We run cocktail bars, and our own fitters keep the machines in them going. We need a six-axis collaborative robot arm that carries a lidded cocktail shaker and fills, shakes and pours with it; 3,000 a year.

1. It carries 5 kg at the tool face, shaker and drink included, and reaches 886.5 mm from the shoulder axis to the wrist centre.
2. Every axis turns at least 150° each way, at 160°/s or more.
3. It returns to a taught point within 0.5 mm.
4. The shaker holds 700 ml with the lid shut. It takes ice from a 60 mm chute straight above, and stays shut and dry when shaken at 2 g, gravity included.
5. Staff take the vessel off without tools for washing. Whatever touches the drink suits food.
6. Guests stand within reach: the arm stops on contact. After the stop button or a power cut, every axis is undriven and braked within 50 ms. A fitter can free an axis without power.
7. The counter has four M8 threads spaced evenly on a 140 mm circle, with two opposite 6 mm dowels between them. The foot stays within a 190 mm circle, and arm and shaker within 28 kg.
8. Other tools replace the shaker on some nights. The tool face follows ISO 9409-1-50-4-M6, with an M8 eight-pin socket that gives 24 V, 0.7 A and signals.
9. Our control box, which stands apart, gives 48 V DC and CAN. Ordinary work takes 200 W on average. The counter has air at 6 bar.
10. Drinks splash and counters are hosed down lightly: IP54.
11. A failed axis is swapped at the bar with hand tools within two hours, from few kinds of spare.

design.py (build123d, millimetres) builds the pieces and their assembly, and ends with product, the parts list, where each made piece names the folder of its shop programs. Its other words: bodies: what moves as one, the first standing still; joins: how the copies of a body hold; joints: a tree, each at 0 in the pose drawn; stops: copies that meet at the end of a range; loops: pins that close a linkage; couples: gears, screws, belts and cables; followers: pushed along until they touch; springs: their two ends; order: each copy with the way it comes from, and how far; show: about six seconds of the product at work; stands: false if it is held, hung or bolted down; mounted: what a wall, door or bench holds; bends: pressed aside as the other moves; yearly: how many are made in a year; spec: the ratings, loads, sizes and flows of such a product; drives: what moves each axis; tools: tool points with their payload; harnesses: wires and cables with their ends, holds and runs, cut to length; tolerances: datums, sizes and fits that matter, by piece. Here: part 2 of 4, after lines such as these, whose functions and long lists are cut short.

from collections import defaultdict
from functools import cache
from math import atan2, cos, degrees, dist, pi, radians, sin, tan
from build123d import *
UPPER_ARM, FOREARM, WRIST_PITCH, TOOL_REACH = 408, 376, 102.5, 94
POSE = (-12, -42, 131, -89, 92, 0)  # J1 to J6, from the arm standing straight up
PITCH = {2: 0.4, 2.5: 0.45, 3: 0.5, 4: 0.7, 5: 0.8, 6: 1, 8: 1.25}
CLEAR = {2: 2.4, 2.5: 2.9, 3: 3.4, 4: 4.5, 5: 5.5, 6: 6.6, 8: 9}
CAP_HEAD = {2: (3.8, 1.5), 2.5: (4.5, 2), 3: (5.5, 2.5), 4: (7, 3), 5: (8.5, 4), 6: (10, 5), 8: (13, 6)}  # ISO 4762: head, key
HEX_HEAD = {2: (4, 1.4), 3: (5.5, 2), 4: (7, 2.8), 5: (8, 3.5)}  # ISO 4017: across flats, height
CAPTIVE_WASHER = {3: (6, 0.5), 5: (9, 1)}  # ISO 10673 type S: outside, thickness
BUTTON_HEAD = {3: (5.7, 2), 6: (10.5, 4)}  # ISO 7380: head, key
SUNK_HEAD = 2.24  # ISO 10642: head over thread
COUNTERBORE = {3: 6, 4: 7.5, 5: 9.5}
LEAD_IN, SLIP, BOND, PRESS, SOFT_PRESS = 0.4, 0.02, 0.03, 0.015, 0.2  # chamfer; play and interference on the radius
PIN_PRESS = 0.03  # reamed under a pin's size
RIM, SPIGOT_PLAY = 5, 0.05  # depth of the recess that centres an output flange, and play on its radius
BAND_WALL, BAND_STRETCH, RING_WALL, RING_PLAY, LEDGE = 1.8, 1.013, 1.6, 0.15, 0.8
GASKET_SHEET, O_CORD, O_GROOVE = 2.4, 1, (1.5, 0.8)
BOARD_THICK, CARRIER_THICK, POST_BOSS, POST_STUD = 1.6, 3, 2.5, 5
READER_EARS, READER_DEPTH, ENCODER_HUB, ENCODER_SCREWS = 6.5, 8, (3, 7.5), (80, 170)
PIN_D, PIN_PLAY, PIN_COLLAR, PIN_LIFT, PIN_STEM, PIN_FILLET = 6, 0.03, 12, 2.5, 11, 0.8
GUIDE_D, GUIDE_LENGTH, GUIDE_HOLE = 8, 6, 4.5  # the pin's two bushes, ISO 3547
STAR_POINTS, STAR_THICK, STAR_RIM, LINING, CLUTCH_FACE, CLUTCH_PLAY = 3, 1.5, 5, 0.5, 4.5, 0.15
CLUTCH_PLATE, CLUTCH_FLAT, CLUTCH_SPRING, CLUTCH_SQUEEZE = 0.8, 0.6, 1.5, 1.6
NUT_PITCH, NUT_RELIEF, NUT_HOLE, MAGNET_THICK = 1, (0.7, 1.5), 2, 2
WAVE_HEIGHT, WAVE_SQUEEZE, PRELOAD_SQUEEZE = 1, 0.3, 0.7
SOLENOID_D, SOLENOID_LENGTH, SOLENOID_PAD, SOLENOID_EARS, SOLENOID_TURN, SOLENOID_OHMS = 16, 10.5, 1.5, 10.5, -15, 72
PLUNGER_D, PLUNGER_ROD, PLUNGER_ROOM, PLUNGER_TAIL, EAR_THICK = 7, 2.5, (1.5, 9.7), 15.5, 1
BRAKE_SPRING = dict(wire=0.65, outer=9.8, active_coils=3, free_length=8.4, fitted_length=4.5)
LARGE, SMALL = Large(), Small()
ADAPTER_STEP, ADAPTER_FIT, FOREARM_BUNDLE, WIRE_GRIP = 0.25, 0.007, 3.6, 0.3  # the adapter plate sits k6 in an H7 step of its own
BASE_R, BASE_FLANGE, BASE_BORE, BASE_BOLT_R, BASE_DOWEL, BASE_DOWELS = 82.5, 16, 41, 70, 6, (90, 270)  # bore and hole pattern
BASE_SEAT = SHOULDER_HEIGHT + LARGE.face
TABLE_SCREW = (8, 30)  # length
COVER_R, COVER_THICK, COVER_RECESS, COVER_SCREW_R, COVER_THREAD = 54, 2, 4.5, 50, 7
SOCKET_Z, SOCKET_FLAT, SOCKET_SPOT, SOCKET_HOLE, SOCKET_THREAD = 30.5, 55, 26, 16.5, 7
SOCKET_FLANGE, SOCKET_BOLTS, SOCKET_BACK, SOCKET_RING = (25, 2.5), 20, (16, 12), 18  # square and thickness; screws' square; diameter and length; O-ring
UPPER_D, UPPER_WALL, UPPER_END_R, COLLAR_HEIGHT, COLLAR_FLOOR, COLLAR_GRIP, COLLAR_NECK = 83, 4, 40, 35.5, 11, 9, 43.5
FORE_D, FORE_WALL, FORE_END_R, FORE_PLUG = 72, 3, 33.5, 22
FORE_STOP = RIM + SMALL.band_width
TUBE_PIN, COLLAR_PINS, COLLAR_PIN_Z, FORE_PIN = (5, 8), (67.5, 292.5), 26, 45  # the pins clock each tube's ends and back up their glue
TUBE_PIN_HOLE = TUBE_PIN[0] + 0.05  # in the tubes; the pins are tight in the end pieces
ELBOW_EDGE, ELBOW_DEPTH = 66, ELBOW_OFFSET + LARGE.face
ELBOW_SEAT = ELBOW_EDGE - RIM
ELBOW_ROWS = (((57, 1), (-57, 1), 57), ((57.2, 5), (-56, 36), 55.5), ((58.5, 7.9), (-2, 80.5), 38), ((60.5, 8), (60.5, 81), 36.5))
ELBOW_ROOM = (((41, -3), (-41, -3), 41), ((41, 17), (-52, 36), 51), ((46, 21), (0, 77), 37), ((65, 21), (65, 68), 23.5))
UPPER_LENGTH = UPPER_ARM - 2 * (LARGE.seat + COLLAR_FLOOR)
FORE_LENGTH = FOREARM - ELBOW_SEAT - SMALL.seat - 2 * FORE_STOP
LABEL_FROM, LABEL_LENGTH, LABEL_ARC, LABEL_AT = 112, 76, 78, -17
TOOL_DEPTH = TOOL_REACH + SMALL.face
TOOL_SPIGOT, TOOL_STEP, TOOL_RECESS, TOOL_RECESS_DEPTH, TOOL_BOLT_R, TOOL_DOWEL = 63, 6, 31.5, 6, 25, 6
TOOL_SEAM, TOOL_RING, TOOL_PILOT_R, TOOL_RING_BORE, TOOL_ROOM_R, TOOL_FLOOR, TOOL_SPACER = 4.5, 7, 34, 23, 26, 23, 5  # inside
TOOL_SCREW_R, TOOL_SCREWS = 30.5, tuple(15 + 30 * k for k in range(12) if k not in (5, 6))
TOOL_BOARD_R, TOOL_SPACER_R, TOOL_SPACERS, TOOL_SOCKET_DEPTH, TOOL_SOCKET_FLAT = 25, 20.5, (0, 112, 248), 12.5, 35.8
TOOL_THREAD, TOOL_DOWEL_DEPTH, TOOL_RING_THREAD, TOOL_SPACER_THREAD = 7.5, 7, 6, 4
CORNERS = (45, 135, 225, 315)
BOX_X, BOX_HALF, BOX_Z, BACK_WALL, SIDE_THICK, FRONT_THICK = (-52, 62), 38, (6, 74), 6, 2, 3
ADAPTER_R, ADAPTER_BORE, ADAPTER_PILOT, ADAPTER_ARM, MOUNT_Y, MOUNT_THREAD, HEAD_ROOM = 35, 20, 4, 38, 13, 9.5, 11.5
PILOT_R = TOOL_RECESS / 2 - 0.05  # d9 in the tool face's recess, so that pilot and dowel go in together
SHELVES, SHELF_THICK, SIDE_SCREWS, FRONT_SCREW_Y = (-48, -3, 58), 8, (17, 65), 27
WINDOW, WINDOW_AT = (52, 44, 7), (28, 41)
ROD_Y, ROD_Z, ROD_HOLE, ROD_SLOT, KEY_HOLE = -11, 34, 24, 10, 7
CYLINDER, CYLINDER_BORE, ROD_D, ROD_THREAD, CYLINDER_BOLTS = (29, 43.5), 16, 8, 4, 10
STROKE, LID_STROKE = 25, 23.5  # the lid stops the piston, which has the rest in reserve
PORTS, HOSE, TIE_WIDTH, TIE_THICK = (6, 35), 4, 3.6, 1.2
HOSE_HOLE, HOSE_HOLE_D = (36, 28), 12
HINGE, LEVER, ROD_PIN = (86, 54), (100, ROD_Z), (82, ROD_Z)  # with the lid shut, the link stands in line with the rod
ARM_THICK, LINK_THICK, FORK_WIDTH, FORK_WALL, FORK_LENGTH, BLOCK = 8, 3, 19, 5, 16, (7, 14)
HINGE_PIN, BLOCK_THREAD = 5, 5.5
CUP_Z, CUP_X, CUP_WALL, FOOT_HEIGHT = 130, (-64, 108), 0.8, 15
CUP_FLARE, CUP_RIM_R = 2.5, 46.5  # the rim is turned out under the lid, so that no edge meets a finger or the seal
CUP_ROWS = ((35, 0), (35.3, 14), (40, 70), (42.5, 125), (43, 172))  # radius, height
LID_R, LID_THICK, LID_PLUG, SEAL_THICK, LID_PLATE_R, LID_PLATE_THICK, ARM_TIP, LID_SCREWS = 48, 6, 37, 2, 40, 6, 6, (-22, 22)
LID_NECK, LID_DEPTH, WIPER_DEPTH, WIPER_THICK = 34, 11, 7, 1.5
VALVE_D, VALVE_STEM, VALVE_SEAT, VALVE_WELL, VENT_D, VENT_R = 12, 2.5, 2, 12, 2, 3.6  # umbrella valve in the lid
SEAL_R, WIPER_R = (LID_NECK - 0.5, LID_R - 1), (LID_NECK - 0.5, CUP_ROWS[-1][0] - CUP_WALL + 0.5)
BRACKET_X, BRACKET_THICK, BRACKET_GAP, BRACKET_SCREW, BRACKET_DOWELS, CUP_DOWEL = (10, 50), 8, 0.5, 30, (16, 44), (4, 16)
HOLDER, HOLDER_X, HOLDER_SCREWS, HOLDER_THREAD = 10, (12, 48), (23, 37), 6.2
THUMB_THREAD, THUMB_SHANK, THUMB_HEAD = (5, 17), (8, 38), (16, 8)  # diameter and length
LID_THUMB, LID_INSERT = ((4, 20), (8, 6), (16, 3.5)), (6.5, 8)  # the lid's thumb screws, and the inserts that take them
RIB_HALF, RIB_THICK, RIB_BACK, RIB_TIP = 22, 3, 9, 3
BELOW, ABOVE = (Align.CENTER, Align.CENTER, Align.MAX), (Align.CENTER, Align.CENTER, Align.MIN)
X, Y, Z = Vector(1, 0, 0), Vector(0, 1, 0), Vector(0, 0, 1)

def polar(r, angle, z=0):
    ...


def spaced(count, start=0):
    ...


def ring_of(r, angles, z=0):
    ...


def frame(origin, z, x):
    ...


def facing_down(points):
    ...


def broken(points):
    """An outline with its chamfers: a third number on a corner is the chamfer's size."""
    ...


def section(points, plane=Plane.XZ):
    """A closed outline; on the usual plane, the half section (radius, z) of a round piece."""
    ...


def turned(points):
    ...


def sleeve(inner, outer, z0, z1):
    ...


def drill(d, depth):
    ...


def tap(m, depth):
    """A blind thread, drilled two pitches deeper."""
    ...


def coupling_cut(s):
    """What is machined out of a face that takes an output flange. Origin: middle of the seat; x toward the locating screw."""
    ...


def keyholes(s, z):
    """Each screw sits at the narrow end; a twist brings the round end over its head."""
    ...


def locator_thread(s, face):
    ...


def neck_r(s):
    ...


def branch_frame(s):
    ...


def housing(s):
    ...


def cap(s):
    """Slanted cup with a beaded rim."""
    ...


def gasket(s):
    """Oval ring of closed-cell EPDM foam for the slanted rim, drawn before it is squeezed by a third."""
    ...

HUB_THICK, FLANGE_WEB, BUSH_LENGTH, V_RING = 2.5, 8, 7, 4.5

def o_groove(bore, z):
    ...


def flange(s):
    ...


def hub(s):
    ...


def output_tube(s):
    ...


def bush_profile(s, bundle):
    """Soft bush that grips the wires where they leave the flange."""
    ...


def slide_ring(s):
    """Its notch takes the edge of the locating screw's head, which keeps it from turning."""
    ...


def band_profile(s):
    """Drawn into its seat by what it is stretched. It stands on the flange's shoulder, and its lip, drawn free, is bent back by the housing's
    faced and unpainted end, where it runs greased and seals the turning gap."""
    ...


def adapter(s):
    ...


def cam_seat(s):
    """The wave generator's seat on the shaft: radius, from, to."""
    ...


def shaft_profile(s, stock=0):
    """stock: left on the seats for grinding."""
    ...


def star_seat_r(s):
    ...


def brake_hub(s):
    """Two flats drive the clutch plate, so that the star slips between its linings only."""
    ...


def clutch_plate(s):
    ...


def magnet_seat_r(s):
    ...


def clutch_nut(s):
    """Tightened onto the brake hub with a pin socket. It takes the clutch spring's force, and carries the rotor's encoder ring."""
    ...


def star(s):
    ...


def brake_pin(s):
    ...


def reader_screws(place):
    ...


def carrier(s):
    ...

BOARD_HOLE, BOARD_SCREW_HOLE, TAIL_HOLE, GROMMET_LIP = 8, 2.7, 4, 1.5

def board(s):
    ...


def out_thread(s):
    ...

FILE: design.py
def circular_spline(s):
    """Circular spline with the inner ring of the crossed roller bearing."""
    middle, half, teeth, back = s.outer_ring + s.roller_width / 2, s.roller_width / 7, s.spline + s.spline_thick, s.hat - s.hat_thick - 1
    with BuildPart() as part:
        revolve(section([(s.spline_bore, s.spline), (s.spline_r - SLIP, s.spline, LEAD_IN), (s.spline_r - SLIP, teeth), (s.race_r, teeth), (s.race_r, middle - half),
                         (s.race_r - half, middle), (s.race_r, middle + half), (s.race_r, back), (s.spline_bore + 1.5, back), (s.spline_bore + 1.5, teeth), (s.spline_bore, teeth)]))
        with Locations(*facing_down(ring_of(s.out_r, spaced(s.out_count), s.spline))):
            drill(s.screw, out_thread(s))
    return part.part


def wave_generator(s):
    """Cam with its thin ball bearing."""
    (bore, z0, z1), outer, back = cam_seat(s), s.spline_bore - 0.55, s.spline + s.spline_thick
    ball = s.spline_thick / 4
    with BuildPart() as part:
        revolve(section([(bore, z0), (outer - 1 - 2 * ball, z0), (outer - 1 - 2 * ball, z0 + ball + 0.5), (outer - 1, z0 + ball + 0.5), (outer - 1, z0), (outer, z0), (outer, back),
                         (bore + 3, back), (bore + 3, z1), (bore, z1, 0.3)]))
        with Locations(*ring_of(outer - 1 - ball, spaced(21), z0 + ball + 0.5)):
            Cone(0.4 * ball, 0.9 * ball, 0.7 * ball, align=BELOW)
    return part.part


def slots(s, z, play=0):
    with BuildSketch(Plane.XY.offset(z)) as sketch:
        with PolarLocations((s.gap_r + s.stator_r - 1) / 2, 18):
            Rectangle(s.stator_r - s.gap_r - 3.8 - play, s.gap_r / 5 - play)
    return sketch.sketch


def stator(s):
    with BuildPart() as part:
        revolve(section(sleeve(s.gap_r, s.stator_r, *s.stack)))
        extrude(slots(s, s.stack[0]), s.stack[1] - s.stack[0], mode=Mode.SUBTRACT)
    return part.part


def windings(s):
    with BuildPart() as part:
        extrude(slots(s, s.stack[0], 0.1), s.stack[1] - s.stack[0])
        for z0, z1 in ((s.stack[0] - s.winding, s.stack[0]), (s.stack[1], s.stack[1] + s.winding)):
            revolve(section([(*p, 0.3) for p in sleeve(s.gap_r + 0.6, s.stator_r - 1.9, z0, z1)]))
    return part.part


def rotor(s):
    with BuildPart() as part:
        revolve(section([(s.rotor_r, s.stack[0], LEAD_IN), (s.gap_r - 0.6, s.stack[0]), (s.gap_r - 0.6, s.stack[1]), (s.rotor_r, s.stack[1])]))
        with PolarLocations(s.gap_r, 20):  # gaps between the magnets
            Box(5, 0.8, 60, mode=Mode.SUBTRACT)
    return part.part


def ball_row(size, play, mode):
    bore, outside, width = size
    with Locations((0, 0, width / 2)):
        Torus((bore + outside) / 4, 0.15 * (outside - bore) + play, mode=mode)


def inner_ring(size):
    bore, outside, width = size
    land = bore / 2 + 0.16 * (outside - bore)
    with BuildPart() as part:
        revolve(section([(bore / 2, 0, 0.3), (land, 0), (land, width), (bore / 2, width, 0.3)]))
        ball_row(size, SLIP, Mode.SUBTRACT)
    return part.part


def outer_ring(size):
    """Outer ring, with balls and shields drawn as one."""
    bore, outside, width = size
    inner, shield = bore / 2 + 0.16 * (outside - bore) + SLIP, outside / 2 - 0.16 * (outside - bore)
    with BuildPart() as part:
        revolve(section([(inner, 0.3), (shield, 0.3), (shield, 0), (outside / 2, 0, 0.3), (outside / 2, width, 0.3), (shield, width), (shield, width - 0.3), (inner, width - 0.3)]))
        ball_row(size, 0, Mode.ADD)
    return part.part


def wave_washer(inner, outer, height, strip, waves):
    """Drawn a little into the two faces that it presses on."""
    rise = height + WAVE_SQUEEZE - strip
    edges = [Edge.make_spline([Vector(polar(r, a, rise * (1 + cos(radians(waves * a))) / 2 - WAVE_SQUEEZE / 2)) for a in spaced(4 * waves)], periodic=True) for r in (inner, outer)]
    return Solid.extrude(Face.make_surface_from_curves(*edges), Z * strip)


def bearing_washer(s): return wave_washer(s.seal[0] / 2 + 0.1, s.bearing[1] / 2 - 0.15, WAVE_HEIGHT, *s.preload[:2])
def brake_washer(s): return wave_washer(star_seat_r(s) + CLUTCH_PLAY, star_seat_r(s) + 3.95, CLUTCH_SPRING, *s.clutch[:2])
def lining(s): return turned(sleeve(star_seat_r(s) + CLUTCH_PLAY, star_seat_r(s) + CLUTCH_FACE, 0, LINING))


def v_ring(s):
    """Stretched onto the output tube; its lip runs on the rotor's end and keeps the grease out of the hollow shaft, and off the brake."""
    r = s.tail[0] / 2
    return turned([(r - SOFT_PRESS, 0), (r + 3, 0), (r + 3, 2.6), (r + 1, 2.6), (r + 3, V_RING - 0.4), (r + 2.7, V_RING + SOFT_PRESS), (r - SOFT_PRESS, 2.9)])


def shaft_seal(s):
    shaft, outer, width = s.bearing[0] / 2, s.seal[0] / 2 + SOFT_PRESS / 2, s.seal[1]
    return turned([(shaft, 0.6), (shaft + 0.8, 0.3), (shaft + 1.2, width - 1), (outer - 0.9, width - 1), (outer - 0.9, 0), (outer, 0, 0.3), (outer, width), (shaft + 0.5, width), (shaft, 1.2)])


def o_ring(bore):
    with BuildPart() as part:
        Torus((bore + O_CORD) / 2, O_CORD / 2)
    return part.part


def rotor_encoder_ring(s):
    return turned(sleeve(magnet_seat_r(s), s.rotor_ring_r, 0, MAGNET_THICK))


def encoder_screws(s):
    return [frame(polar(s.tail[0] / 2 + ENCODER_HUB[0], a, ENCODER_HUB[1] - 1.9), polar(1, a), Z) for a in ENCODER_SCREWS]


def output_encoder_ring(s):
    """Magnetic disc on a hub with two set screws."""
    bore, hub, top = s.tail[0] / 2 + 0.01, s.tail[0] / 2 + ENCODER_HUB[0], ENCODER_HUB[1]
    with BuildPart() as part:
        revolve(section([(bore, 0, 0.3), (bore + 1.4, 0), (bore + 1.4, 2.2), (s.output_ring_r, 2.2), (s.output_ring_r, 4.2), (hub, 4.2), (hub, top, 0.3), (bore, top)]))
        with Locations(*encoder_screws(s)):
            drill(2, ENCODER_HUB[0] + 1)
    return part.part


def reader(height, nose):
    with BuildPart() as part:
        with Locations((READER_DEPTH / 2, 0, 0)):
            Box(READER_DEPTH, 8, height, align=ABOVE)
            Box(5, 2 * READER_EARS + 4, 2, align=ABOVE)
        if nose:
            with Locations((2.5, 0, 0)):
                Box(3.6, 5, nose, align=BELOW)
        with Locations(*reader_screws(Pos(0, 0, 2))):
            drill(2.2, 2)
    return part.part


def make_rotor_encoder_reader(): return reader(5, CARRIER_THICK + 0.4)
def make_output_encoder_reader(): return reader(8, 0)


def make_brake_solenoid():
    rod, room, (floor, roof) = PLUNGER_ROD / 2 + 0.05, PLUNGER_D / 2 + 0.05, PLUNGER_ROOM
    with BuildPart() as part:
        revolve(section([(0, 0), (SOLENOID_D / 2, 0), (SOLENOID_D / 2, SOLENOID_LENGTH, 0.5), (0, SOLENOID_LENGTH)]))
        with BuildSketch():
            SlotCenterToCenter(2 * SOLENOID_EARS, 5)
            with GridLocations(2 * SOLENOID_EARS, 0, 2, 1):
                Circle(CLEAR[2] / 2, mode=Mode.SUBTRACT)
        extrude(amount=EAR_THICK)
        revolve(section([(0, 0), (rod, 0), (rod, floor), (room, floor), (room, roof), (rod, roof), (rod, SOLENOID_LENGTH), (0, SOLENOID_LENGTH)]), mode=Mode.SUBTRACT)
    return part.part


def make_brake_plunger():
    """Its rod only pushes on the pin. Its tail stands out through the board: with the cap off, a finger on it frees the joint without power."""
    rod, r, floor, top = PLUNGER_ROD / 2, PLUNGER_D / 2, PLUNGER_ROOM[0], PLUNGER_ROOM[1] - PIN_LIFT
    return turned([(0, -PIN_LIFT), (rod, -PIN_LIFT, 0.3), (rod, floor), (r, floor), (r, top), (rod, top), (rod, PLUNGER_TAIL, 0.4), (0, PLUNGER_TAIL)])


def make_pin_bush():
    return turned([(PIN_D / 2, 0, 0.2), (GUIDE_D / 2, 0, 0.3), (GUIDE_D / 2, GUIDE_LENGTH, 0.3), (PIN_D / 2, GUIDE_LENGTH, 0.2)])


def board_grommet(bore):
    neck, lip, top = BOARD_HOLE / 2 + SOFT_PRESS / 2, BOARD_HOLE / 2 + GROMMET_LIP, BOARD_THICK + GROMMET_LIP
    return turned([(bore / 2, -GROMMET_LIP, 0.5), (lip, -GROMMET_LIP, 0.8), (lip, 0), (neck, 0), (neck, BOARD_THICK), (lip, BOARD_THICK), (lip, top, 0.5), (bore / 2, top, 0.8)])


def make_brake_spring():
    return turned(sleeve(BRAKE_SPRING["outer"] / 2 - BRAKE_SPRING["wire"], BRAKE_SPRING["outer"] / 2, 0, BRAKE_SPRING["fitted_length"]))


# ================================================================ the two sizes of each module piece
def make_large_housing(): return housing(LARGE)
def make_small_housing(): return housing(SMALL)
def make_large_cap(): return cap(LARGE)
def make_small_cap(): return cap(SMALL)
def make_large_cap_gasket(): return gasket(LARGE)
def make_small_cap_gasket(): return gasket(SMALL)
def make_large_output_flange(): return flange(LARGE)
def make_small_output_flange(): return flange(SMALL)
def make_large_tube_hub(): return hub(LARGE)
def make_small_tube_hub(): return hub(SMALL)
def make_large_output_tube(): return output_tube(LARGE)
def make_small_output_tube(): return output_tube(SMALL)
def make_large_wire_bush(): return turned(bush_profile(LARGE, LARGE.bundle))
def make_elbow_wire_bush(): return turned(bush_profile(LARGE, FOREARM_BUNDLE))
def make_small_wire_bush(): return turned(bush_profile(SMALL, SMALL.bundle))
def make_large_slide_ring(): return slide_ring(LARGE)
def make_small_slide_ring(): return slide_ring(SMALL)
def make_large_band(): return turned(band_profile(LARGE))
def make_small_band(): return turned(band_profile(SMALL))
def make_large_adapter_plate(): return adapter(LARGE)
def make_small_adapter_plate(): return adapter(SMALL)
def make_large_rotor_shaft(): return turned(shaft_profile(LARGE))
def make_small_rotor_shaft(): return turned(shaft_profile(SMALL))
def make_large_brake_hub(): return brake_hub(LARGE)
def make_small_brake_hub(): return brake_hub(SMALL)
def make_large_brake_star(): return star(LARGE)
def make_small_brake_star(): return star(SMALL)
def make_large_clutch_plate(): return clutch_plate(LARGE)
def make_small_clutch_plate(): return clutch_plate(SMALL)
def make_large_clutch_nut(): return clutch_nut(LARGE)
def make_small_clutch_nut(): return clutch_nut(SMALL)
def make_large_brake_pin(): return brake_pin(LARGE)
def make_small_brake_pin(): return brake_pin(SMALL)
def make_large_carrier(): return carrier(LARGE)
def make_small_carrier(): return carrier(SMALL)
def make_large_drive_board(): return board(LARGE)
def make_small_drive_board(): return board(SMALL)


# ================================================================ base and links
def base_profile():
    s = LARGE
    return [(COVER_R + 0.5, 0, 0.5), (BASE_R, 0, 0.5), (BASE_R, BASE_FLANGE, 1.5), (s.branch_r, BASE_FLANGE, 1), (s.branch_r, BASE_SEAT + RIM),
            (s.spigot_r, BASE_SEAT + RIM), (s.spigot_r, BASE_SEAT), (BASE_BORE, BASE_SEAT, 0.5), (BASE_BORE, COVER_RECESS, 0.5), (COVER_R + 0.5, COVER_RECESS)]


SOCKET_SEAT = frame((SOCKET_FLAT, 0, SOCKET_Z), X, Z)


def socket_screws(z=0):
    return [Pos(0, 0, z) * p for p in GridLocations(SOCKET_BOLTS, SOCKET_BOLTS, 2, 2).local_locations]


def make_base():
    with BuildPart() as part:
        revolve(section(base_profile()))
        add(Pos(0, 0, BASE_SEAT) * coupling_cut(LARGE), mode=Mode.SUBTRACT)
        with Locations(*ring_of(BASE_BOLT_R, CORNERS, BASE_FLANGE)):
            drill(CLEAR[8], BASE_FLANGE)
        with Locations(*ring_of(BASE_BOLT_R, BASE_DOWELS, BASE_FLANGE)):
            drill(BASE_DOWEL, BASE_FLANGE)
        with Locations(SOCKET_SEAT):
            Box(SOCKET_SPOT, 40, 3, align=ABOVE, mode=Mode.SUBTRACT)
            drill(SOCKET_HOLE, 20)
        with Locations(*[SOCKET_SEAT * p for p in socket_screws()]):
            tap(3, SOCKET_THREAD)
        revolve(section(o_groove(LARGE.o_rings[1], COVER_RECESS)), mode=Mode.SUBTRACT)
        with Locations(*facing_down(ring_of(COVER_SCREW_R, CORNERS, COVER_RECESS))):
            tap(3, COVER_THREAD)
    return part.part


def make_base_cover():
    with BuildPart() as part:
        Cylinder(COVER_R, COVER_THICK, align=ABOVE)
        with Locations(*ring_of(COVER_SCREW_R, CORNERS, COVER_THICK)):
            drill(CLEAR[3], COVER_THICK)
    return part.part


def make_base_socket():
    """It is wired outside the base, on leads that are drawn out through its hole, and then screwed on without being turned."""
    (side, thick), (back, length) = SOCKET_FLANGE, SOCKET_BACK
    with BuildPart() as part:
        revolve(section([(0, -length), (back / 2, -length, 0.6), (back / 2, 0), (9, 0), (9, 17, 0.6), (7.5, 17), (7.5, 7), (0, 7)]))
        with BuildSketch():
            RectangleRounded(side, side, 2.5)
            with Locations(*socket_screws()):
                Circle(CLEAR[3] / 2, mode=Mode.SUBTRACT)
        extrude(amount=thick)
        revolve(section(o_groove(SOCKET_RING, 0)), mode=Mode.SUBTRACT)
        with Locations(*ring_of(4, spaced(4), 7)):
            Cylinder(0.8, 7, align=ABOVE)
    return part.part


COLLAR_DOME = ((LARGE.branch_r, RIM + 3), (COLLAR_NECK + 1, COLLAR_HEIGHT - 4), 32)  # from, to, radius
POCKET_LAND = (8, LARGE.bolt_r + 2.5, 19)  # diameter, place and height of the cut that blunts each screw pocket's lower edge


def collar_profile():
    s = LARGE
    return [(UPPER_D / 2 - UPPER_WALL, 0, 0.5), (s.spigot_r - SPIGOT_PLAY, 0, 0.6), (s.spigot_r - SPIGOT_PLAY, RIM + 0.2), (s.branch_r, RIM + 0.2), *COLLAR_DOME[:2],
            (COLLAR_NECK, COLLAR_HEIGHT - 2), (COLLAR_NECK, COLLAR_HEIGHT, 0.5), (UPPER_END_R, COLLAR_HEIGHT, 0.5), (UPPER_END_R, COLLAR_FLOOR),
            (UPPER_D / 2 - UPPER_WALL, COLLAR_FLOOR)]


def radial(r, angles, z):
    return [frame(polar(r, a, z), polar(1, a), Z) for a in angles]


POCKET_BACK = LARGE.bolt_r - COUNTERBORE[LARGE.bolt] / 2  # the collar's pins lie in the backs of two screw pockets
UPPER_PIN_HOLES = [p for z in (COLLAR_PIN_Z - COLLAR_FLOOR, UPPER_LENGTH + COLLAR_FLOOR - COLLAR_PIN_Z) for p in radial(UPPER_END_R, COLLAR_PINS, z)]
FORE_PIN_HOLES = [p for z in (FORE_PLUG / 2, FORE_LENGTH - FORE_PLUG / 2) for p in radial(FORE_D / 2, [FORE_PIN], z)]


def make_collar():
    s, points = LARGE, broken(collar_profile())
    k = points.index(COLLAR_DOME[1])
    with BuildPart() as part:
        with BuildSketch(Plane.XZ):
            with BuildLine():
                Polyline(*points[k:], *points[:k])
                RadiusArc(*COLLAR_DOME[:2], -COLLAR_DOME[2])
            make_face()
        revolve()
        with Locations(*ring_of(s.bolt_r, s.bolt_angles, COLLAR_HEIGHT)):
            drill(COUNTERBORE[s.bolt], COLLAR_HEIGHT - COLLAR_GRIP)
            drill(CLEAR[s.bolt], COLLAR_HEIGHT)
        with Locations(*ring_of(POCKET_LAND[1], s.bolt_angles, COLLAR_HEIGHT)):
            drill(POCKET_LAND[0], COLLAR_HEIGHT - POCKET_LAND[2])
        with Locations(*radial(s.branch_r, COLLAR_PINS, COLLAR_PIN_Z)):
            drill(TUBE_PIN[0] - PIN_PRESS, 20)
        locator_thread(s, 0)
    return part.part


def upper_tube_profile():
    bore, end, lap = UPPER_D / 2 - UPPER_WALL, UPPER_END_R - 0.05, COLLAR_HEIGHT - COLLAR_FLOOR + 0.2
    return [(bore, 0), (end, 0, 0.6), (end, lap), (UPPER_D / 2, lap), (UPPER_D / 2, UPPER_LENGTH - lap), (end, UPPER_LENGTH - lap), (end, UPPER_LENGTH, 0.6), (bore, UPPER_LENGTH)]


def pinned_tube(profile, holes):
    with BuildPart() as part:
        revolve(section(profile))
        with Locations(*holes):
            drill(TUBE_PIN_HOLE, TUBE_PIN[1])
    return part.part


def make_upper_tube(): return pinned_tube(upper_tube_profile(), UPPER_PIN_HOLES)


def make_label():
    with BuildPart() as part:
        revolve(section(sleeve(UPPER_D / 2, UPPER_D / 2 + 0.2, 0, LABEL_LENGTH)), revolution_arc=LABEL_ARC)
    return part.part


def forearm_tube_profile():
    bore, lap = FORE_D / 2 - FORE_WALL, FORE_PLUG + 1
    return [(FORE_END_R, 0, 0.5), (FORE_D / 2, 0), (FORE_D / 2, FORE_LENGTH), (FORE_END_R, FORE_LENGTH, 0.5), (FORE_END_R, FORE_LENGTH - lap),
            (bore, FORE_LENGTH - lap - 0.5), (bore, lap + 0.5), (FORE_END_R, lap)]


def make_forearm_tube(): return pinned_tube(forearm_tube_profile(), FORE_PIN_HOLES)


def forearm_end_profile():
    s, seat, stop = SMALL, SMALL.ring_r, FORE_STOP
    return [(neck_r(s) - 5, 0, 1), (s.spigot_r - SPIGOT_PLAY, 0, 0.6), (s.spigot_r - SPIGOT_PLAY, s.plate - LEDGE), (seat, s.plate - LEDGE), (seat, s.plate), (neck_r(s), s.plate),
            (neck_r(s), s.plate + s.groove), (seat, s.plate + s.groove), (seat, stop), (FORE_END_R - 0.05, stop), (FORE_END_R - 0.05, stop + FORE_PLUG, 0.6),
            (FORE_END_R - 3, stop + FORE_PLUG, 0.5), (FORE_END_R - 3, stop + 5), (neck_r(s) - 5, stop + 5, 1)]


def make_forearm_end():
    with BuildPart() as part:
        revolve(section(forearm_end_profile()))
        extrude(keyholes(SMALL, 0), SMALL.plate + 0.1, mode=Mode.SUBTRACT)
        locator_thread(SMALL, 0)
        with Locations(*radial(FORE_END_R, [FORE_PIN], FORE_STOP + FORE_PLUG / 2)):
            drill(TUBE_PIN[0] - PIN_PRESS, TUBE_PIN[1])
    return part.part


def make_forearm_band():
    """Drawn into its seat by what it is stretched."""
    return turned(sleeve(SMALL.ring_r / BAND_STRETCH, SMALL.ring_r + BAND_WALL, 0, SMALL.band_width))


def horn(rows):
    """A smooth bend of round sections, guided by four rows; the first and last are its ends."""
    halves = []
    for side in (Y, -Y):
        net = [[a, a + side * 2 * half, b + side * 2 * half, b]
               for a, b, half in ((Vector(throat[0], 0, -throat[1]), Vector(back[0], 0, -back[1]), half) for throat, back, half in rows)]
        halves.append(Face.make_bezier_surface(net, [[3, 1, 1, 3]] * len(rows)))
    rims = [[e for face in halves for e in face.edges() if abs(e.length - pi * row[2]) < 0.01] for row in (rows[0], rows[-1])]
    return Solid(Shell(halves + [Face(Wire(rim)) for rim in rims]))


ELBOW_MOUTH = frame((ELBOW_SEAT, 0, -ELBOW_DEPTH), X, -Y)  # the forearm's coupling on the elbow


@cache
def elbow_skin():
    """The horn between its two rims, with stock on both. Origin: the seat of J3's flange; x along the forearm."""
    with BuildPart() as skin:
        add(horn(ELBOW_ROWS))
        ends = skin.faces().filter_by(GeomType.PLANE).sort_by(Axis.X)
        extrude(ends[0], RIM + 2.5, dir=Z)
        extrude(ends[1], RIM + 2, dir=X)
    return skin.part


def core_print(s):
    """The sand core's end, which forms a coupling's recess and rim with their stock."""
    return [(0, 1), (s.spigot_r - 1.5, 1, 1), (s.spigot_r - 1.5, RIM + 1), (s.branch_r + 3, RIM + 1), (s.branch_r + 3, RIM + 2.5), (0.6 * s.branch_r, RIM + 5), (0.6 * s.branch_r, RIM + 20), (0, RIM + 20)]


@cache
def elbow_core():
    with BuildPart() as core:
        add(horn(ELBOW_ROOM))
        for s, place in ((LARGE, Location()), (SMALL, ELBOW_MOUTH)):
            add(place * turned(core_print(s)))
    return core.part


def make_elbow():
    with BuildPart() as part:
        add(elbow_skin())
        add(elbow_core(), mode=Mode.SUBTRACT)
        add(coupling_cut(LARGE), mode=Mode.SUBTRACT)
        add(ELBOW_MOUTH * coupling_cut(SMALL), mode=Mode.SUBTRACT)
    return part.part


# ================================================================ tool end. Origin: the seat of J6's flange
def tool_ring_profile():
    s = SMALL
    return [(TOOL_RING_BORE, -TOOL_RING, 0.5), (TOOL_PILOT_R - SLIP, -TOOL_RING, 0.5), (TOOL_PILOT_R - SLIP, -TOOL_SEAM + 0.1), (s.branch_r, -TOOL_SEAM + 0.1, 0.3),
            (s.branch_r, RIM), (s.spigot_r, RIM), (s.spigot_r, 0), (TOOL_RING_BORE, 0, 0.5)]


def make_tool_ring():
    with BuildPart() as part:
        revolve(section(tool_ring_profile()))
        add(coupling_cut(SMALL), mode=Mode.SUBTRACT)
        with Locations(*ring_of(SMALL.bolt_r, SMALL.bolt_angles)):
            drill(SMALL.bolt, TOOL_RING)
        with Locations(*ring_of(TOOL_SCREW_R, TOOL_SCREWS)):
            drill(CLEAR[2.5], TOOL_RING)
            Cone(0, 3, 3, align=BELOW, mode=Mode.SUBTRACT)  # the heads lie 0.2 under the seat
    return part.part


def tool_body_profile():
    r, face = SMALL.branch_r, -TOOL_DEPTH
    return [(0, face + TOOL_RECESS_DEPTH), (TOOL_RECESS / 2, face + TOOL_RECESS_DEPTH), (TOOL_RECESS / 2, face, 0.5), (TOOL_SPIGOT / 2, face, 0.8),
            (TOOL_SPIGOT / 2, face + TOOL_STEP), (r, face + TOOL_STEP, 1.2), (r, -TOOL_SEAM, 0.3), (TOOL_PILOT_R, -TOOL_SEAM, 0.4), (TOOL_PILOT_R, -TOOL_RING),
            (TOOL_ROOM_R, -TOOL_RING), (TOOL_ROOM_R, -TOOL_FLOOR), (0, -TOOL_FLOOR)]


TOOL_SOCKET = frame((-TOOL_SOCKET_FLAT, 0, -TOOL_SOCKET_DEPTH), -X, Z)


def make_tool_flange():
    with BuildPart() as part:
        revolve(section(tool_body_profile()))
        with Locations(*facing_down(ring_of(TOOL_BOLT_R, CORNERS, -TOOL_DEPTH))):
            tap(6, TOOL_THREAD)
        with Locations(*facing_down(ring_of(TOOL_BOLT_R, [270], -TOOL_DEPTH))):
            drill(TOOL_DOWEL, TOOL_DOWEL_DEPTH)
        with Locations(*ring_of(TOOL_SCREW_R, TOOL_SCREWS, -TOOL_RING)):
            tap(2.5, TOOL_RING_THREAD)
        with Locations(*ring_of(TOOL_SPACER_R, TOOL_SPACERS, -TOOL_FLOOR)):
            tap(2, TOOL_SPACER_THREAD)
        with Locations(TOOL_SOCKET * Pos(0, 0, 2)):
            drill(12, 2)
            drill(8, 14)
    return part.part


def make_tool_board():
    with BuildPart() as part:
        Cylinder(TOOL_BOARD_R, BOARD_THICK, align=ABOVE)
        with Locations(*ring_of(TOOL_SPACER_R, TOOL_SPACERS, BOARD_THICK)):
            drill(2.2, BOARD_THICK)
    return part.part


def make_tool_socket():
    with BuildPart() as part:
        revolve(section([(0, -7), (4, -7, 0.5), (4, 0), (5.5, 0), (5.5, 2), (4, 2), (4, 9, 0.5), (3, 9), (3, 4), (0, 4)]))
        with Locations((0, 0, 4), *ring_of(1.8, spaced(7), 4)):
            Cylinder(0.3, 4, align=ABOVE)
    return part.part


def make_socket_cap():
    with BuildPart() as part:
        revolve(section([(4, 2), (5.5, 2, 0.4), (5.5, 12, 0.8), (0, 12), (0, 10), (4, 10)]))
        with PolarLocations(5.7, 24):  # cross knurl
            Box(0.7, 0.7, 30, rotation=(0, 0, 45), mode=Mode.SUBTRACT)
        for z in (4, 5.5, 7, 8.5, 10):
            revolve(section([(5.3, z), (5.7, z - 0.4), (5.7, z + 0.4)]), mode=Mode.SUBTRACT)
    return part.part


# ================================================================ shaker
def mount_screws(z):
    """They hold the shaker on its adapter, and are driven from behind, beside the tool end, into the frame's outer shelves."""
    return [(x, k * MOUNT_Y, z) for x in SHELVES[::2] for k in (-1, 1)]


def adapter_outline():
    with BuildSketch() as sketch:
        Circle(ADAPTER_R)
        with Locations((sum(BOX_X) / 2, 0)):
            Rectangle(BOX_X[1] - BOX_X[0], ADAPTER_ARM)
        fillet(sketch.vertices(), 4)
        Circle(ADAPTER_BORE / 2, mode=Mode.SUBTRACT)
    return sketch.sketch


def make_shaker_adapter():
    """It goes onto the tool flange first; the finished shaker then goes onto its two dowels."""
    with BuildPart() as part:
        extrude(adapter_outline(), BOX_Z[0], dir=Z)
        revolve(section([(ADAPTER_BORE / 2, -ADAPTER_PILOT), (PILOT_R, -ADAPTER_PILOT, 0.5), (PILOT_R, 0), (ADAPTER_BORE / 2, 0)]))
        with Locations(*ring_of(TOOL_BOLT_R, CORNERS, BOX_Z[0])):
            drill(CLEAR[6], BOX_Z[0])
        with Locations(*ring_of(TOOL_BOLT_R, spaced(2), BOX_Z[0])):
            drill(TOOL_DOWEL - PIN_PRESS, BOX_Z[0])
        with Locations(*mount_screws(BOX_Z[0])):
            drill(CLEAR[4], BOX_Z[0])
    return part.part

def frame_outline():
    """The E-shaped section of the shaker's frame, as (x, z)."""
    inner, half = BOX_Z[0] + BACK_WALL, SHELF_THICK / 2
    teeth = [p for x in SHELVES[::-1] for p in ((x + half, inner), (x + half, BOX_Z[1]), (x - half, BOX_Z[1]), (x - half, inner))]
    return [(BOX_X[0], BOX_Z[0]), (BOX_X[1], BOX_Z[0]), *teeth[1:-1]]


CYLINDER_FOOT = SHELVES[1] + SHELF_THICK / 2
CYLINDER_SCREWS = [(ROD_Y + k * CYLINDER_BOLTS, ROD_Z + k * CYLINDER_BOLTS) for k in (-1, 1)]
FORK_SCREWS = (HINGE[1] - 3.5, HINGE[1] + 3.5)


def frame_holes():
    """Each hole of the frame: mouth, direction, diameter, depth, and whether it is tapped or reamed."""
    top = BOX_X[1]
    return [*((p, (0, 0, 1), HEAD_ROOM, BACK_WALL, "") for p in ring_of(TOOL_BOLT_R, CORNERS, BOX_Z[0])),
            *((p, (0, 0, 1), TOOL_DOWEL + 0.1, BACK_WALL, "ream") for p in ring_of(TOOL_BOLT_R, spaced(2), BOX_Z[0])),
            *((p, (0, 0, 1), 4, MOUNT_THREAD, "tap") for p in mount_screws(BOX_Z[0])),
            *(((x, k * BOX_HALF, z), (0, -k, 0), 3, 5, "tap") for x in SHELVES for z in SIDE_SCREWS for k in (-1, 1)),
            *(((x, k * FRONT_SCREW_Y, BOX_Z[1]), (0, 0, -1), 3, 6, "tap") for x in SHELVES[::2] for k in (-1, 1)),
            *(((top, 0, z), (-1, 0, 0), 3, SHELF_THICK, "tap") for z in FORK_SCREWS),
            *(((CYLINDER_FOOT, y, z), (-1, 0, 0), 3, SHELF_THICK, "tap") for y, z in CYLINDER_SCREWS),
            ((*HOSE_HOLE, BOX_Z[0]), (0, 0, 1), HOSE_HOLE_D, BACK_WALL, "")]


def make_shaker_frame():
    with BuildPart() as part:
        extrude(section(frame_outline()), BOX_HALF, both=True)
        for mouth, way, d, depth, kind in frame_holes():
            with Locations(Plane(mouth, z_dir=-Vector(way))):
                tap(d, depth) if kind == "tap" else drill(d, depth)
        with BuildSketch(Plane((BOX_X[1], ROD_Y, ROD_Z), x_dir=-Y, z_dir=X)):  # the cylinder slides in with its rod in the slot
            Circle(ROD_HOLE / 2)
            Rectangle(BOX_HALF, ROD_SLOT, align=(Align.MIN, Align.CENTER))
        extrude(amount=-SHELF_THICK, mode=Mode.SUBTRACT)
        with Locations(*[frame((BOX_X[1], y, z), X, Z) for y, z in CYLINDER_SCREWS]):  # ways in for the cylinder's screws
            drill(KEY_HOLE, SHELF_THICK)
    return part.part


def make_side_plate():
    """Drawn flat: x as on the shaker, y its z."""
    with BuildPart() as part:
        with BuildSketch():
            with Locations((sum(BOX_X) / 2, (sum(BOX_Z) + FRONT_THICK) / 2)):
                RectangleRounded(BOX_X[1] - BOX_X[0], BOX_Z[1] + FRONT_THICK - BOX_Z[0], 1)
            with Locations(WINDOW_AT):
                RectangleRounded(*WINDOW, mode=Mode.SUBTRACT)
            with Locations(*[(x, z) for x in SHELVES for z in SIDE_SCREWS]):
                Circle(CLEAR[3] / 2, mode=Mode.SUBTRACT)
        extrude(amount=SIDE_THICK)
    return part.part


HOLDER_Y, HOLDER_Z = -(BRACKET_THICK + HOLDER) / 2, BOX_Z[1] + FRONT_THICK + HOLDER / 2


def make_front_plate():
    with BuildPart() as part:
        with BuildSketch():
            with Locations((sum(BOX_X) / 2, 0)):
                RectangleRounded(BOX_X[1] - BOX_X[0], 2 * BOX_HALF - 0.4, 1)
            with Locations(*[(x, k * FRONT_SCREW_Y) for x in SHELVES[::2] for k in (-1, 1)]):
                Circle(CLEAR[3] / 2, mode=Mode.SUBTRACT)
            with Locations(*[(x, HOLDER_Y) for x in HOLDER_SCREWS]):
                Circle(CLEAR[4] / 2, mode=Mode.SUBTRACT)
        extrude(amount=FRONT_THICK)
    return part.part


def cup_r(height):
    (r0, h0), (r1, h1) = next(pair for pair in zip(CUP_ROWS, CUP_ROWS[1:]) if pair[1][1] >= height)
    return r0 + (r1 - r0) * (height - h0) / (h1 - h0)


def wall_line(rows, floor, corner, flare=0):
    """One face of the drawn cup or of its spun foot, from the axis to the rim."""
    with BuildLine() as line:
        Polyline((0, floor), (rows[0][0], floor), *rows[1:], *([(CUP_RIM_R, rows[-1][1])] if flare else []))
        fillet([v for v in line.vertices() if v.X > 1 and abs(v.Y - floor) < 0.01], corner)
        for r, h in rows[1:-1]:
            fillet([v for v in line.vertices() if dist((v.X, v.Y), (r, h)) < 0.01], 150 if h < 20 else 1200)
        if flare:
            fillet([v for v in line.vertices() if dist((v.X, v.Y), rows[-1]) < 0.01], flare)
    return line.line


def cup_lines():
    rim, height = CUP_ROWS[-1]
    return (wall_line([*CUP_ROWS[:-1], (rim, height - CUP_WALL)], 0, 3 + CUP_WALL, CUP_FLARE),
            wall_line([(r - CUP_WALL, h) for r, h in CUP_ROWS], CUP_WALL, 3, CUP_FLARE + CUP_WALL))


def foot_lines():
    rows = [(cup_r(0) + 0.05, 0), (cup_r(FOOT_HEIGHT) + 0.15, FOOT_HEIGHT)]
    return wall_line([(r + CUP_WALL, h) for r, h in rows], -CUP_WALL, 3 + CUP_WALL), wall_line(rows, 0, 3)


def round_shell(outside, inside):
    with BuildPart() as part:
        with BuildSketch(Plane.XZ):
            with BuildLine():
                add([*outside.edges(), *inside.edges()])
                for pick in (lambda line: line.vertices().sort_by(Axis.X)[0], lambda line: line.vertices().sort_by(Axis.Y)[-1]):
                    Line(tuple(pick(outside)), tuple(pick(inside)))
            make_face()
        revolve()
    return part.part


def make_cup(): return round_shell(*cup_lines())
def make_cup_foot(): return round_shell(*foot_lines())


def bracket_outline():
    back = BOX_Z[1] + FRONT_THICK + BRACKET_GAP
    return [(BRACKET_X[0], back), (BRACKET_X[1], back), *((x, CUP_Z - cup_r(x - CUP_X[0])) for x in BRACKET_X[::-1])]


def make_cup_bracket():
    with BuildPart() as part:
        extrude(section(bracket_outline(), Plane.XY), BRACKET_THICK, dir=Z)
        with Locations(*[(x, HOLDER_Z, BRACKET_THICK) for x in BRACKET_DOWELS]):
            drill(CUP_DOWEL[0] + 0.1, BRACKET_THICK)
        with Locations((BRACKET_SCREW, HOLDER_Z, BRACKET_THICK)):
            drill(CLEAR[THUMB_THREAD[0]], BRACKET_THICK)
    return part.part


def make_cup_holder():
    """The cup's bracket slides onto its two dowels, and one thumb screw clamps it: the cup comes off by hand for washing."""
    with BuildPart() as part:
        with Locations((sum(HOLDER_X) / 2, 0)):
            Box(HOLDER_X[1] - HOLDER_X[0], HOLDER, HOLDER)
        with Locations(*[frame((x, HOLDER / 2, 0), Y, X) for x in BRACKET_DOWELS]):
            drill(CUP_DOWEL[0] - PIN_PRESS, HOLDER)
        with Locations(frame((BRACKET_SCREW, HOLDER / 2, 0), Y, X)):
            drill(THUMB_THREAD[0], HOLDER)
        with Locations(*facing_down([(x, 0, -HOLDER / 2) for x in HOLDER_SCREWS])):
            tap(4, HOLDER_THREAD)
    return part.part


def thumb_screw_profile(sizes=(THUMB_THREAD, THUMB_SHANK, THUMB_HEAD)):
    (m, length), (neck, reach), (head, height) = sizes
    return shank(m, length) + [(m / 2, 0), (neck / 2, 0), (neck / 2, reach), (head / 2, reach, 0.8), (head / 2, reach + height, 0.8), (0, reach + height)]


def make_thumb_screw():
    """Its head is knurled."""
    return turned(thumb_screw_profile())


def make_lid_thumb_screw():
    """Two of them hold the lid to its arm, so that it comes off by hand for washing."""
    return turned(thumb_screw_profile(LID_THUMB))


def make_lid_insert(): return turned(sleeve(LID_THUMB[0][0] / 2, LID_INSERT[0] / 2, -LID_INSERT[1], 0))


def make_cup_rib():
    """Saddle on each end of the bracket, which spreads its load over the thin wall. Origin: the cup's axis."""
    r = cup_r(BRACKET_X[1] + RIB_THICK - CUP_X[0])
    tip = (r ** 2 - RIB_HALF ** 2) ** 0.5 + RIB_TIP
    with BuildPart() as part:
        with BuildSketch():
            Polygon((0, RIB_HALF), (-tip, RIB_HALF), (-r - RIB_BACK, BRACKET_THICK), (-r - RIB_BACK, -BRACKET_THICK), (-tip, -RIB_HALF), (0, -RIB_HALF), align=None)
            Circle(r, mode=Mode.SUBTRACT)
        extrude(amount=RIB_THICK)
    return part.part


LID_TOP = CUP_X[1] + SEAL_THICK - 0.2 + LID_THICK  # the lid's 32 N press the seal, food-grade silicone of 20 Shore A, 0.2 onto the rim


def lid_profile():
    """Its plug has two grooves, which keep the seal and the wiper."""
    low = -WIPER_DEPTH - WIPER_THICK
    return [(0, -LID_DEPTH), (LID_PLUG, -LID_DEPTH, 1), (LID_PLUG, low), (LID_NECK, low), (LID_NECK, -WIPER_DEPTH), (LID_PLUG, -WIPER_DEPTH), (LID_PLUG, -SEAL_THICK),
            (LID_NECK, -SEAL_THICK), (LID_NECK, 0), (LID_R, 0, 0.5), (LID_R, LID_THICK, 2), (0, LID_THICK)]


def make_lid():
    with BuildPart() as part:
        revolve(section(lid_profile()))
        with Locations(*[(x, 0, LID_THICK) for x in LID_SCREWS]):
            drill(LID_INSERT[0], LID_INSERT[1] + 1)
        with Locations((0, 0, LID_THICK)):
            drill(VALVE_WELL, LID_THICK + LID_DEPTH - VALVE_SEAT)
            drill(VALVE_STEM, LID_THICK + LID_DEPTH)
        with Locations(*ring_of(VENT_R, CORNERS, VALVE_SEAT - LID_DEPTH)):
            drill(VENT_D, VALVE_SEAT)
    return part.part


def make_lid_valve():
    """The drink presses its umbrella shut. When ice chills the cup it lets air in from 0.5 kPa, which leaves 3 N on the lid against the cylinder's 21 N."""
    r, stem = VALVE_D / 2, VALVE_STEM / 2 + SOFT_PRESS / 2
    return turned([(0, -1.6), (2, -1.5), (r, -0.4), (r, SOFT_PRESS / 2), (r - 0.6, SOFT_PRESS / 2), (2.2, -0.6), (2, 0), (stem, 0), (stem, VALVE_SEAT),
                   (stem + 0.5, VALVE_SEAT), (stem + 0.5, VALVE_SEAT + 0.5), (stem - 0.5, VALVE_SEAT + 2), (stem - 0.5, VALVE_SEAT + 6), (0, VALVE_SEAT + 6)])


def make_lid_seal(): return turned(sleeve(*SEAL_R, -SEAL_THICK, 0))


def make_lid_wiper():
    """Seals on the cup's wall 6 mm below the rim, and is drawn into it; it stays tight with the lid 2.5 mm up on one side."""
    return turned(sleeve(*WIPER_R, -WIPER_THICK, 0))


def make_lid_plate():
    with BuildPart() as part:
        Cylinder(LID_PLATE_R, LID_PLATE_THICK, align=ABOVE)
        with Locations(*[(x, 0, LID_PLATE_THICK) for x in LID_SCREWS]):
            drill(CLEAR[LID_THUMB[0][0]], LID_PLATE_THICK)
    return part.part


@cache
def lid_arm_blank():
    (hx, hz), (lx, lz), tip = HINGE, LEVER, CUP_Z + LID_SCREWS[1] + 8
    with BuildPart() as part:
        with BuildSketch() as sketch:
            Polygon((hx - 7, hz - 4), (lx - 3, lz - 6), (lx + 6, lz - 4), (lx + 7, lz + 12), (LID_TOP + ARM_TIP, CUP_Z - LID_R - 4), (LID_TOP + ARM_TIP, tip), (LID_TOP, tip),
                    (LID_TOP, CUP_Z - LID_R - 2), (hx + 12, hz + 16), (hx - 7, hz + 6), align=None)
            fillet(sketch.vertices(), 2.5)
        extrude(amount=ARM_THICK, dir=Z)
    return part.part


def make_lid_arm():
    with BuildPart() as part:
        add(lid_arm_blank())
        with Locations((*HINGE, ARM_THICK)):
            drill(HINGE_PIN + 0.05, ARM_THICK)
        with Locations((*LEVER, ARM_THICK)):
            drill(3, ARM_THICK)
        with Locations(*[frame((LID_TOP + ARM_TIP, CUP_Z + z, ARM_THICK / 2), X, Y) for z in LID_SCREWS]):
            drill(CLEAR[LID_THUMB[0][0]], ARM_TIP)
    return part.part


def make_lid_link():
    with BuildPart() as part:
        with BuildSketch():
            SlotCenterToCenter(dist(LEVER, ROD_PIN), 10)
            with GridLocations(dist(LEVER, ROD_PIN), 0, 2, 1):
                Circle(2.1, mode=Mode.SUBTRACT)
        extrude(amount=LINK_THICK)
    return part.part


FORK_HEIGHT = HINGE[0] + 6 - BOX_X[1]


def fork_outline():
    """Channel section as (y, height)."""
    w, inner = FORK_WIDTH / 2, ARM_THICK / 2 + 0.3
    return [(-w, 0), (w, 0), (w, FORK_HEIGHT), (inner, FORK_HEIGHT), (inner, FORK_WALL), (-inner, FORK_WALL), (-inner, FORK_HEIGHT), (-w, FORK_HEIGHT)]


def make_hinge_fork():
    with BuildPart() as part:
        extrude(section(fork_outline(), Plane.YZ), FORK_LENGTH / 2, both=True)
        with Locations(frame((0, FORK_WIDTH / 2, HINGE[0] - BOX_X[1]), Y, X)):
            drill(HINGE_PIN - PIN_PRESS, FORK_WIDTH)
        with Locations(*[(z - HINGE[1], 0, FORK_WALL) for z in FORK_SCREWS]):
            drill(CLEAR[3], FORK_WALL)
    return part.part


ROD_END = CYLINDER_FOOT + CYLINDER[1] + 3.5 + LID_STROKE
BLOCK_HEIGHT = ROD_PIN[0] + 6 - ROD_END


def make_rod_block():
    with BuildPart() as part:
        Box(BLOCK[1], BLOCK[0], BLOCK_HEIGHT, align=ABOVE)
        with Locations(frame((0, 0, 0), -Z, X)):
            tap(ROD_THREAD, BLOCK_THREAD)
        with Locations(frame((0, BLOCK[0] / 2, ROD_PIN[0] - ROD_END), Y, X)):
            drill(3, BLOCK[0])
    return part.part


def make_air_cylinder():
    side, length = CYLINDER
    with BuildPart() as part:
        with BuildSketch():
            RectangleRounded(side, side, 3)
        extrude(amount=length)
        bore, guide = CYLINDER_BORE / 2, ROD_D / 2 + SLIP
        revolve(section([(0, 5), (bore, 5), (bore, 11 + STROKE), (guide, 11 + STROKE), (guide, length), (0, length)]), mode=Mode.SUBTRACT)
        with Locations(*[(k * CYLINDER_BOLTS, -k * CYLINDER_BOLTS, length) for k in (-1, 1)]):
            drill(CLEAR[3], length)
            drill(COUNTERBORE[3], 3.5)
        with Locations(*[frame((0, side / 2, z), Y, X) for z in PORTS]):
            drill(5, 4.5)
            drill(1.5, 8)
    return part.part


def make_piston_rod():
    """Drawn run out, with the lid shut."""
    end, piston, rod, stud = ROD_END - CYLINDER_FOOT, CYLINDER_BORE / 2 - 0.03, ROD_D / 2, ROD_THREAD / 2
    return turned([(0, 5 + LID_STROKE), (piston, 5 + LID_STROKE), (piston, 11 + LID_STROKE), (rod, 11 + LID_STROKE), (rod, end), (stud, end), (stud, end + 4.5, 0.3), (0, end + 4.5)])


FITTING_HEIGHT, FITTING_REACH = 7.5, 14


def make_air_fitting():
    with BuildPart() as part:
        revolve(section([(1, -3.5), (2.5, -3.5, 0.3), (2.5, 0), (4.5, 0), (4.5, 12.5, 1), (2.5, 12.5), (2.5, 14.5, 0.4), (0, 14.5), (0, 9), (1, 9)]))
        with Locations((0, 0, 14.5)):  # slot of the throttle screw
            Box(6, 0.8, 1, align=BELOW, mode=Mode.SUBTRACT)
        with Locations(frame((FITTING_REACH, 0, FITTING_HEIGHT), X, Y)):
            Cylinder(4, FITTING_REACH - 2, align=BELOW)
            drill(1.8, FITTING_REACH)
    return part.part


def tie_loop(r, crosswise):
    return Pos(r + 1.5 * TIE_THICK + HOSE, 0, 0) * Rot(90 * crosswise, 0, 0)


def hose_tie(r, crosswise=False):
    """Double-loop cable tie: one loop round the arm, one round the two hoses, which lie along the arm or across it."""
    with BuildPart() as part:
        with BuildSketch():
            Circle(r + TIE_THICK)
            Circle(r, mode=Mode.SUBTRACT)
            with Locations(Rot(0, 0, -100 if crosswise else -13) * Pos(r + 2.7, 0)):
                RectangleRounded(4.5, 6, 0.8)
        extrude(amount=TIE_WIDTH / 2, both=True)
        with BuildSketch(Plane(tie_loop(r, crosswise))):
            Circle(HOSE + TIE_THICK)
            Circle(HOSE, mode=Mode.SUBTRACT)
        extrude(amount=TIE_WIDTH / 2, both=True)
    return part.part


def make_wrist_hose_tie(): return hose_tie(SMALL.r, True)
def make_forearm_hose_tie(): return hose_tie(FORE_D / 2)
def make_upper_hose_tie(): return hose_tie(UPPER_D / 2)


def make_hose_grommet():
    neck = HOSE_HOLE_D / 2 + SOFT_PRESS
    return turned([(HOSE, -1.5, 0.8), (neck + 1.5, -1.5, 0.5), (neck + 1.5, 0), (neck, 0), (neck, BACK_WALL), (neck + 0.5, BACK_WALL), (neck - 0.5, BACK_WALL + 1.5), (HOSE, BACK_WALL + 1.5, 0.5)])


def make_hinge_pin():
    r = HINGE_PIN / 2
    with BuildPart() as part:
        revolve(section([(0, 0), (r, 0, 0.5), (r, FORK_WIDTH + 1, 0.5), (0, FORK_WIDTH + 1)]))
        with PolarLocations(r + 0.1, 20):  # straight knurl, in one cheek of the fork
            Box(0.4, 0.4, FORK_WALL, rotation=(0, 0, 45), align=ABOVE, mode=Mode.SUBTRACT)
    return part.part


def make_link_screw():
    with BuildPart() as part:
        revolve(section([(0, -5), (1.5, -5, 0.3), (1.5, 0), (2, 0), (2, LINK_THICK + 0.5), (3.5, LINK_THICK + 0.5), (3.5, LINK_THICK + 2.5, 0.3), (0, LINK_THICK + 2.5)]))
        key_socket(2, LINK_THICK + 2.5, 1.5)
    return part.part


# ================================================================ screws, pins, posts
def hexagon(flats, z):
    with BuildSketch(Plane.XY.offset(z)) as sketch:
        RegularPolygon(flats / 2, 6, major_radius=False)
    return sketch.sketch


def key_socket(key, top, depth):
    extrude(hexagon(key, top), -depth, mode=Mode.SUBTRACT)


def shank(m, length):
    return [(0, -length), (m / 2, -length, 0.12 * m)]


def cap_screw(m, length):
    head, key = CAP_HEAD[m]
    with BuildPart() as part:
        revolve(section(shank(m, length) + [(m / 2, 0), (head / 2, 0), (head / 2, m, 0.1 * m), (0, m)]))
        key_socket(key, m, 0.55 * m)
    return part.part


def button_screw(m, length):
    head, key = BUTTON_HEAD[m]
    with BuildPart() as part:
        revolve(section(shank(m, length) + [(m / 2, 0), (head / 2, 0), (head / 2, 0.08 * m), (0.45 * head, 0.22 * m), (0.21 * head, 0.55 * m), (0, 0.55 * m)]))
        key_socket(key, 0.55 * m, 0.35 * m)
    return part.part


def sunk_screw(m, length):
    with BuildPart() as part:
        revolve(section(shank(m, length) + [(m / 2, (1 - SUNK_HEAD) * m / 2), (SUNK_HEAD * m / 2, 0), (0, 0)]))
        key_socket(0.62 * m, 0, 0.44 * m)
    return part.part


def washer_screw(m, length):
    """Hexagon screw with a captive washer. Origin: under the washer."""
    (flats, height), (washer, thick) = HEX_HEAD[m], CAPTIVE_WASHER[m]
    with BuildPart() as part:
        extrude(hexagon(flats, thick), height)
        revolve(section(shank(m, length - thick) + [(m / 2, 0), (washer / 2, 0), (washer / 2, thick), (0, thick)]))
    return part.part


def set_screw(m, length):
    with BuildPart() as part:
        revolve(section(shank(m, length) + [(m / 2, 0), (0, 0)]))
        key_socket(0.45 * m, 0, 0.6 * m)
    return part.part


def post(m, length, stud):
    with BuildPart() as part:
        extrude(hexagon(HEX_HEAD[m][0], 0), length)
        revolve(section(shank(m, stud) + [(m / 2, 0), (0, 0)]))
        with Locations((0, 0, length)):
            drill(m, min(3 * m, length - 0.5))
    return part.part


def dowel(d, length):
    return turned([(0, 0), (d / 2, 0, 0.5), (d / 2, length, 0.5), (0, length)])


# ================================================================ where the modules stand
def on_seat(s, seat):
    """The output side of the module whose flange lies on this seat."""
    return seat * Pos(0, 0, -s.face)


def seat_on(s, output):
    return output * Pos(0, 0, s.face)


def by_branch(s, seat):
    return seat * branch_frame(s).inverse()


def across(seat, length, clock=0):
    """The seat that faces this one at the far end of a tube."""
    return seat * Pos(0, 0, length) * Rot(180, 0, 0) * Rot(0, 0, clock)


BASE = Pos(0, 0, TABLE_SCREW[1] - BASE_FLANGE) * Rot(0, 0, 90 - POSE[0])  # on the table's top, into which its screws reach
OUT_1 = on_seat(LARGE, BASE * Pos(0, 0, BASE_SEAT))
J1 = OUT_1 * Rot(0, 0, 90 + POSE[0])
OUT_2 = on_seat(LARGE, J1 * branch_frame(LARGE))
J2 = OUT_2 * Rot(0, 0, -POSE[1])
SHOULDER_SEAT = J2 * branch_frame(LARGE)
UPPER_SEAT = across(SHOULDER_SEAT, UPPER_ARM - 2 * LARGE.seat)
J3 = by_branch(LARGE, UPPER_SEAT)
OUT_3 = J3 * Rot(0, 0, 180 - POSE[2])
ELBOW = seat_on(LARGE, OUT_3)
FORE_SEAT = ELBOW * ELBOW_MOUTH
WRIST_SEAT = across(FORE_SEAT, FOREARM - ELBOW_SEAT - SMALL.seat, -90)
J4 = by_branch(SMALL, WRIST_SEAT)
OUT_4 = J4 * Rot(0, 0, POSE[3])
J5 = by_branch(SMALL, seat_on(SMALL, OUT_4))
OUT_5 = J5 * Rot(0, 0, -POSE[4])
J6 = by_branch(SMALL, seat_on(SMALL, OUT_5))
OUT_6 = J6 * Rot(0, 0, POSE[5] - 90)
TOOL_END = seat_on(SMALL, OUT_6)
SHAKER = TOOL_END * frame((0, 0, -TOOL_DEPTH), -Z, -Y)

LINKS = ("base", "shoulder", "upper arm", "forearm", "wrist 1 link", "wrist 2 link", "tool")
AXES = ("base turn", "shoulder", "elbow", "wrist 1", "wrist 2", "wrist 3")
# size, place of the housing and of the output, and the links that carry them
MODULES = ((LARGE, J1, OUT_1, LINKS[1], LINKS[0]), (LARGE, J2, OUT_2, LINKS[2], LINKS[1]), (LARGE, J3, OUT_3, LINKS[2], LINKS[3]),
           (SMALL, J4, OUT_4, LINKS[3], LINKS[4]), (SMALL, J5, OUT_5, LINKS[4], LINKS[5]), (SMALL, J6, OUT_6, LINKS[5], LINKS[6]))

# ================================================================ parts list, joins and order of assembly
PIECES, PLACES, BODIES = {}, defaultdict(list), {link: [] for link in LINKS}
JOINS, JOINTS, COUPLES, DRIVES, SPRINGS, STOPS, ORDER, HARNESSES = [], [], [], [], [], [], [], []
FOLLOWERS, GRIPS = [], {}
ORANGE, BLACK, ALU = "#f07f12 paint", "black anodised", "aluminium 6061-T6"


def at(place, *point):
    return [round(v, 3) for v in (place * Pos(*(point or (0, 0, 0)))).position]


def way(place, *direction):
    return [round(v, 6) for v in (place * Pos(*direction)).position - place.position]


def made(name, material, finish, **more):
    PIECES[name] = {"folder": name.lower().replace(" ", "_"), "material": material, "finish": finish, **more}
    return name


def bought(name, article, material=None, finish=None, grams=None, **more):
    PIECES[name] = {k: v for k, v in dict(bought=article, material=material, finish=finish, grams=grams, **more).items() if v}
    return name


def thread(male, d, start, end, pitch=None):
    return {"male": male, "d": d, "pitch": pitch or PITCH[d], "from": list(start), "to": list(end)}
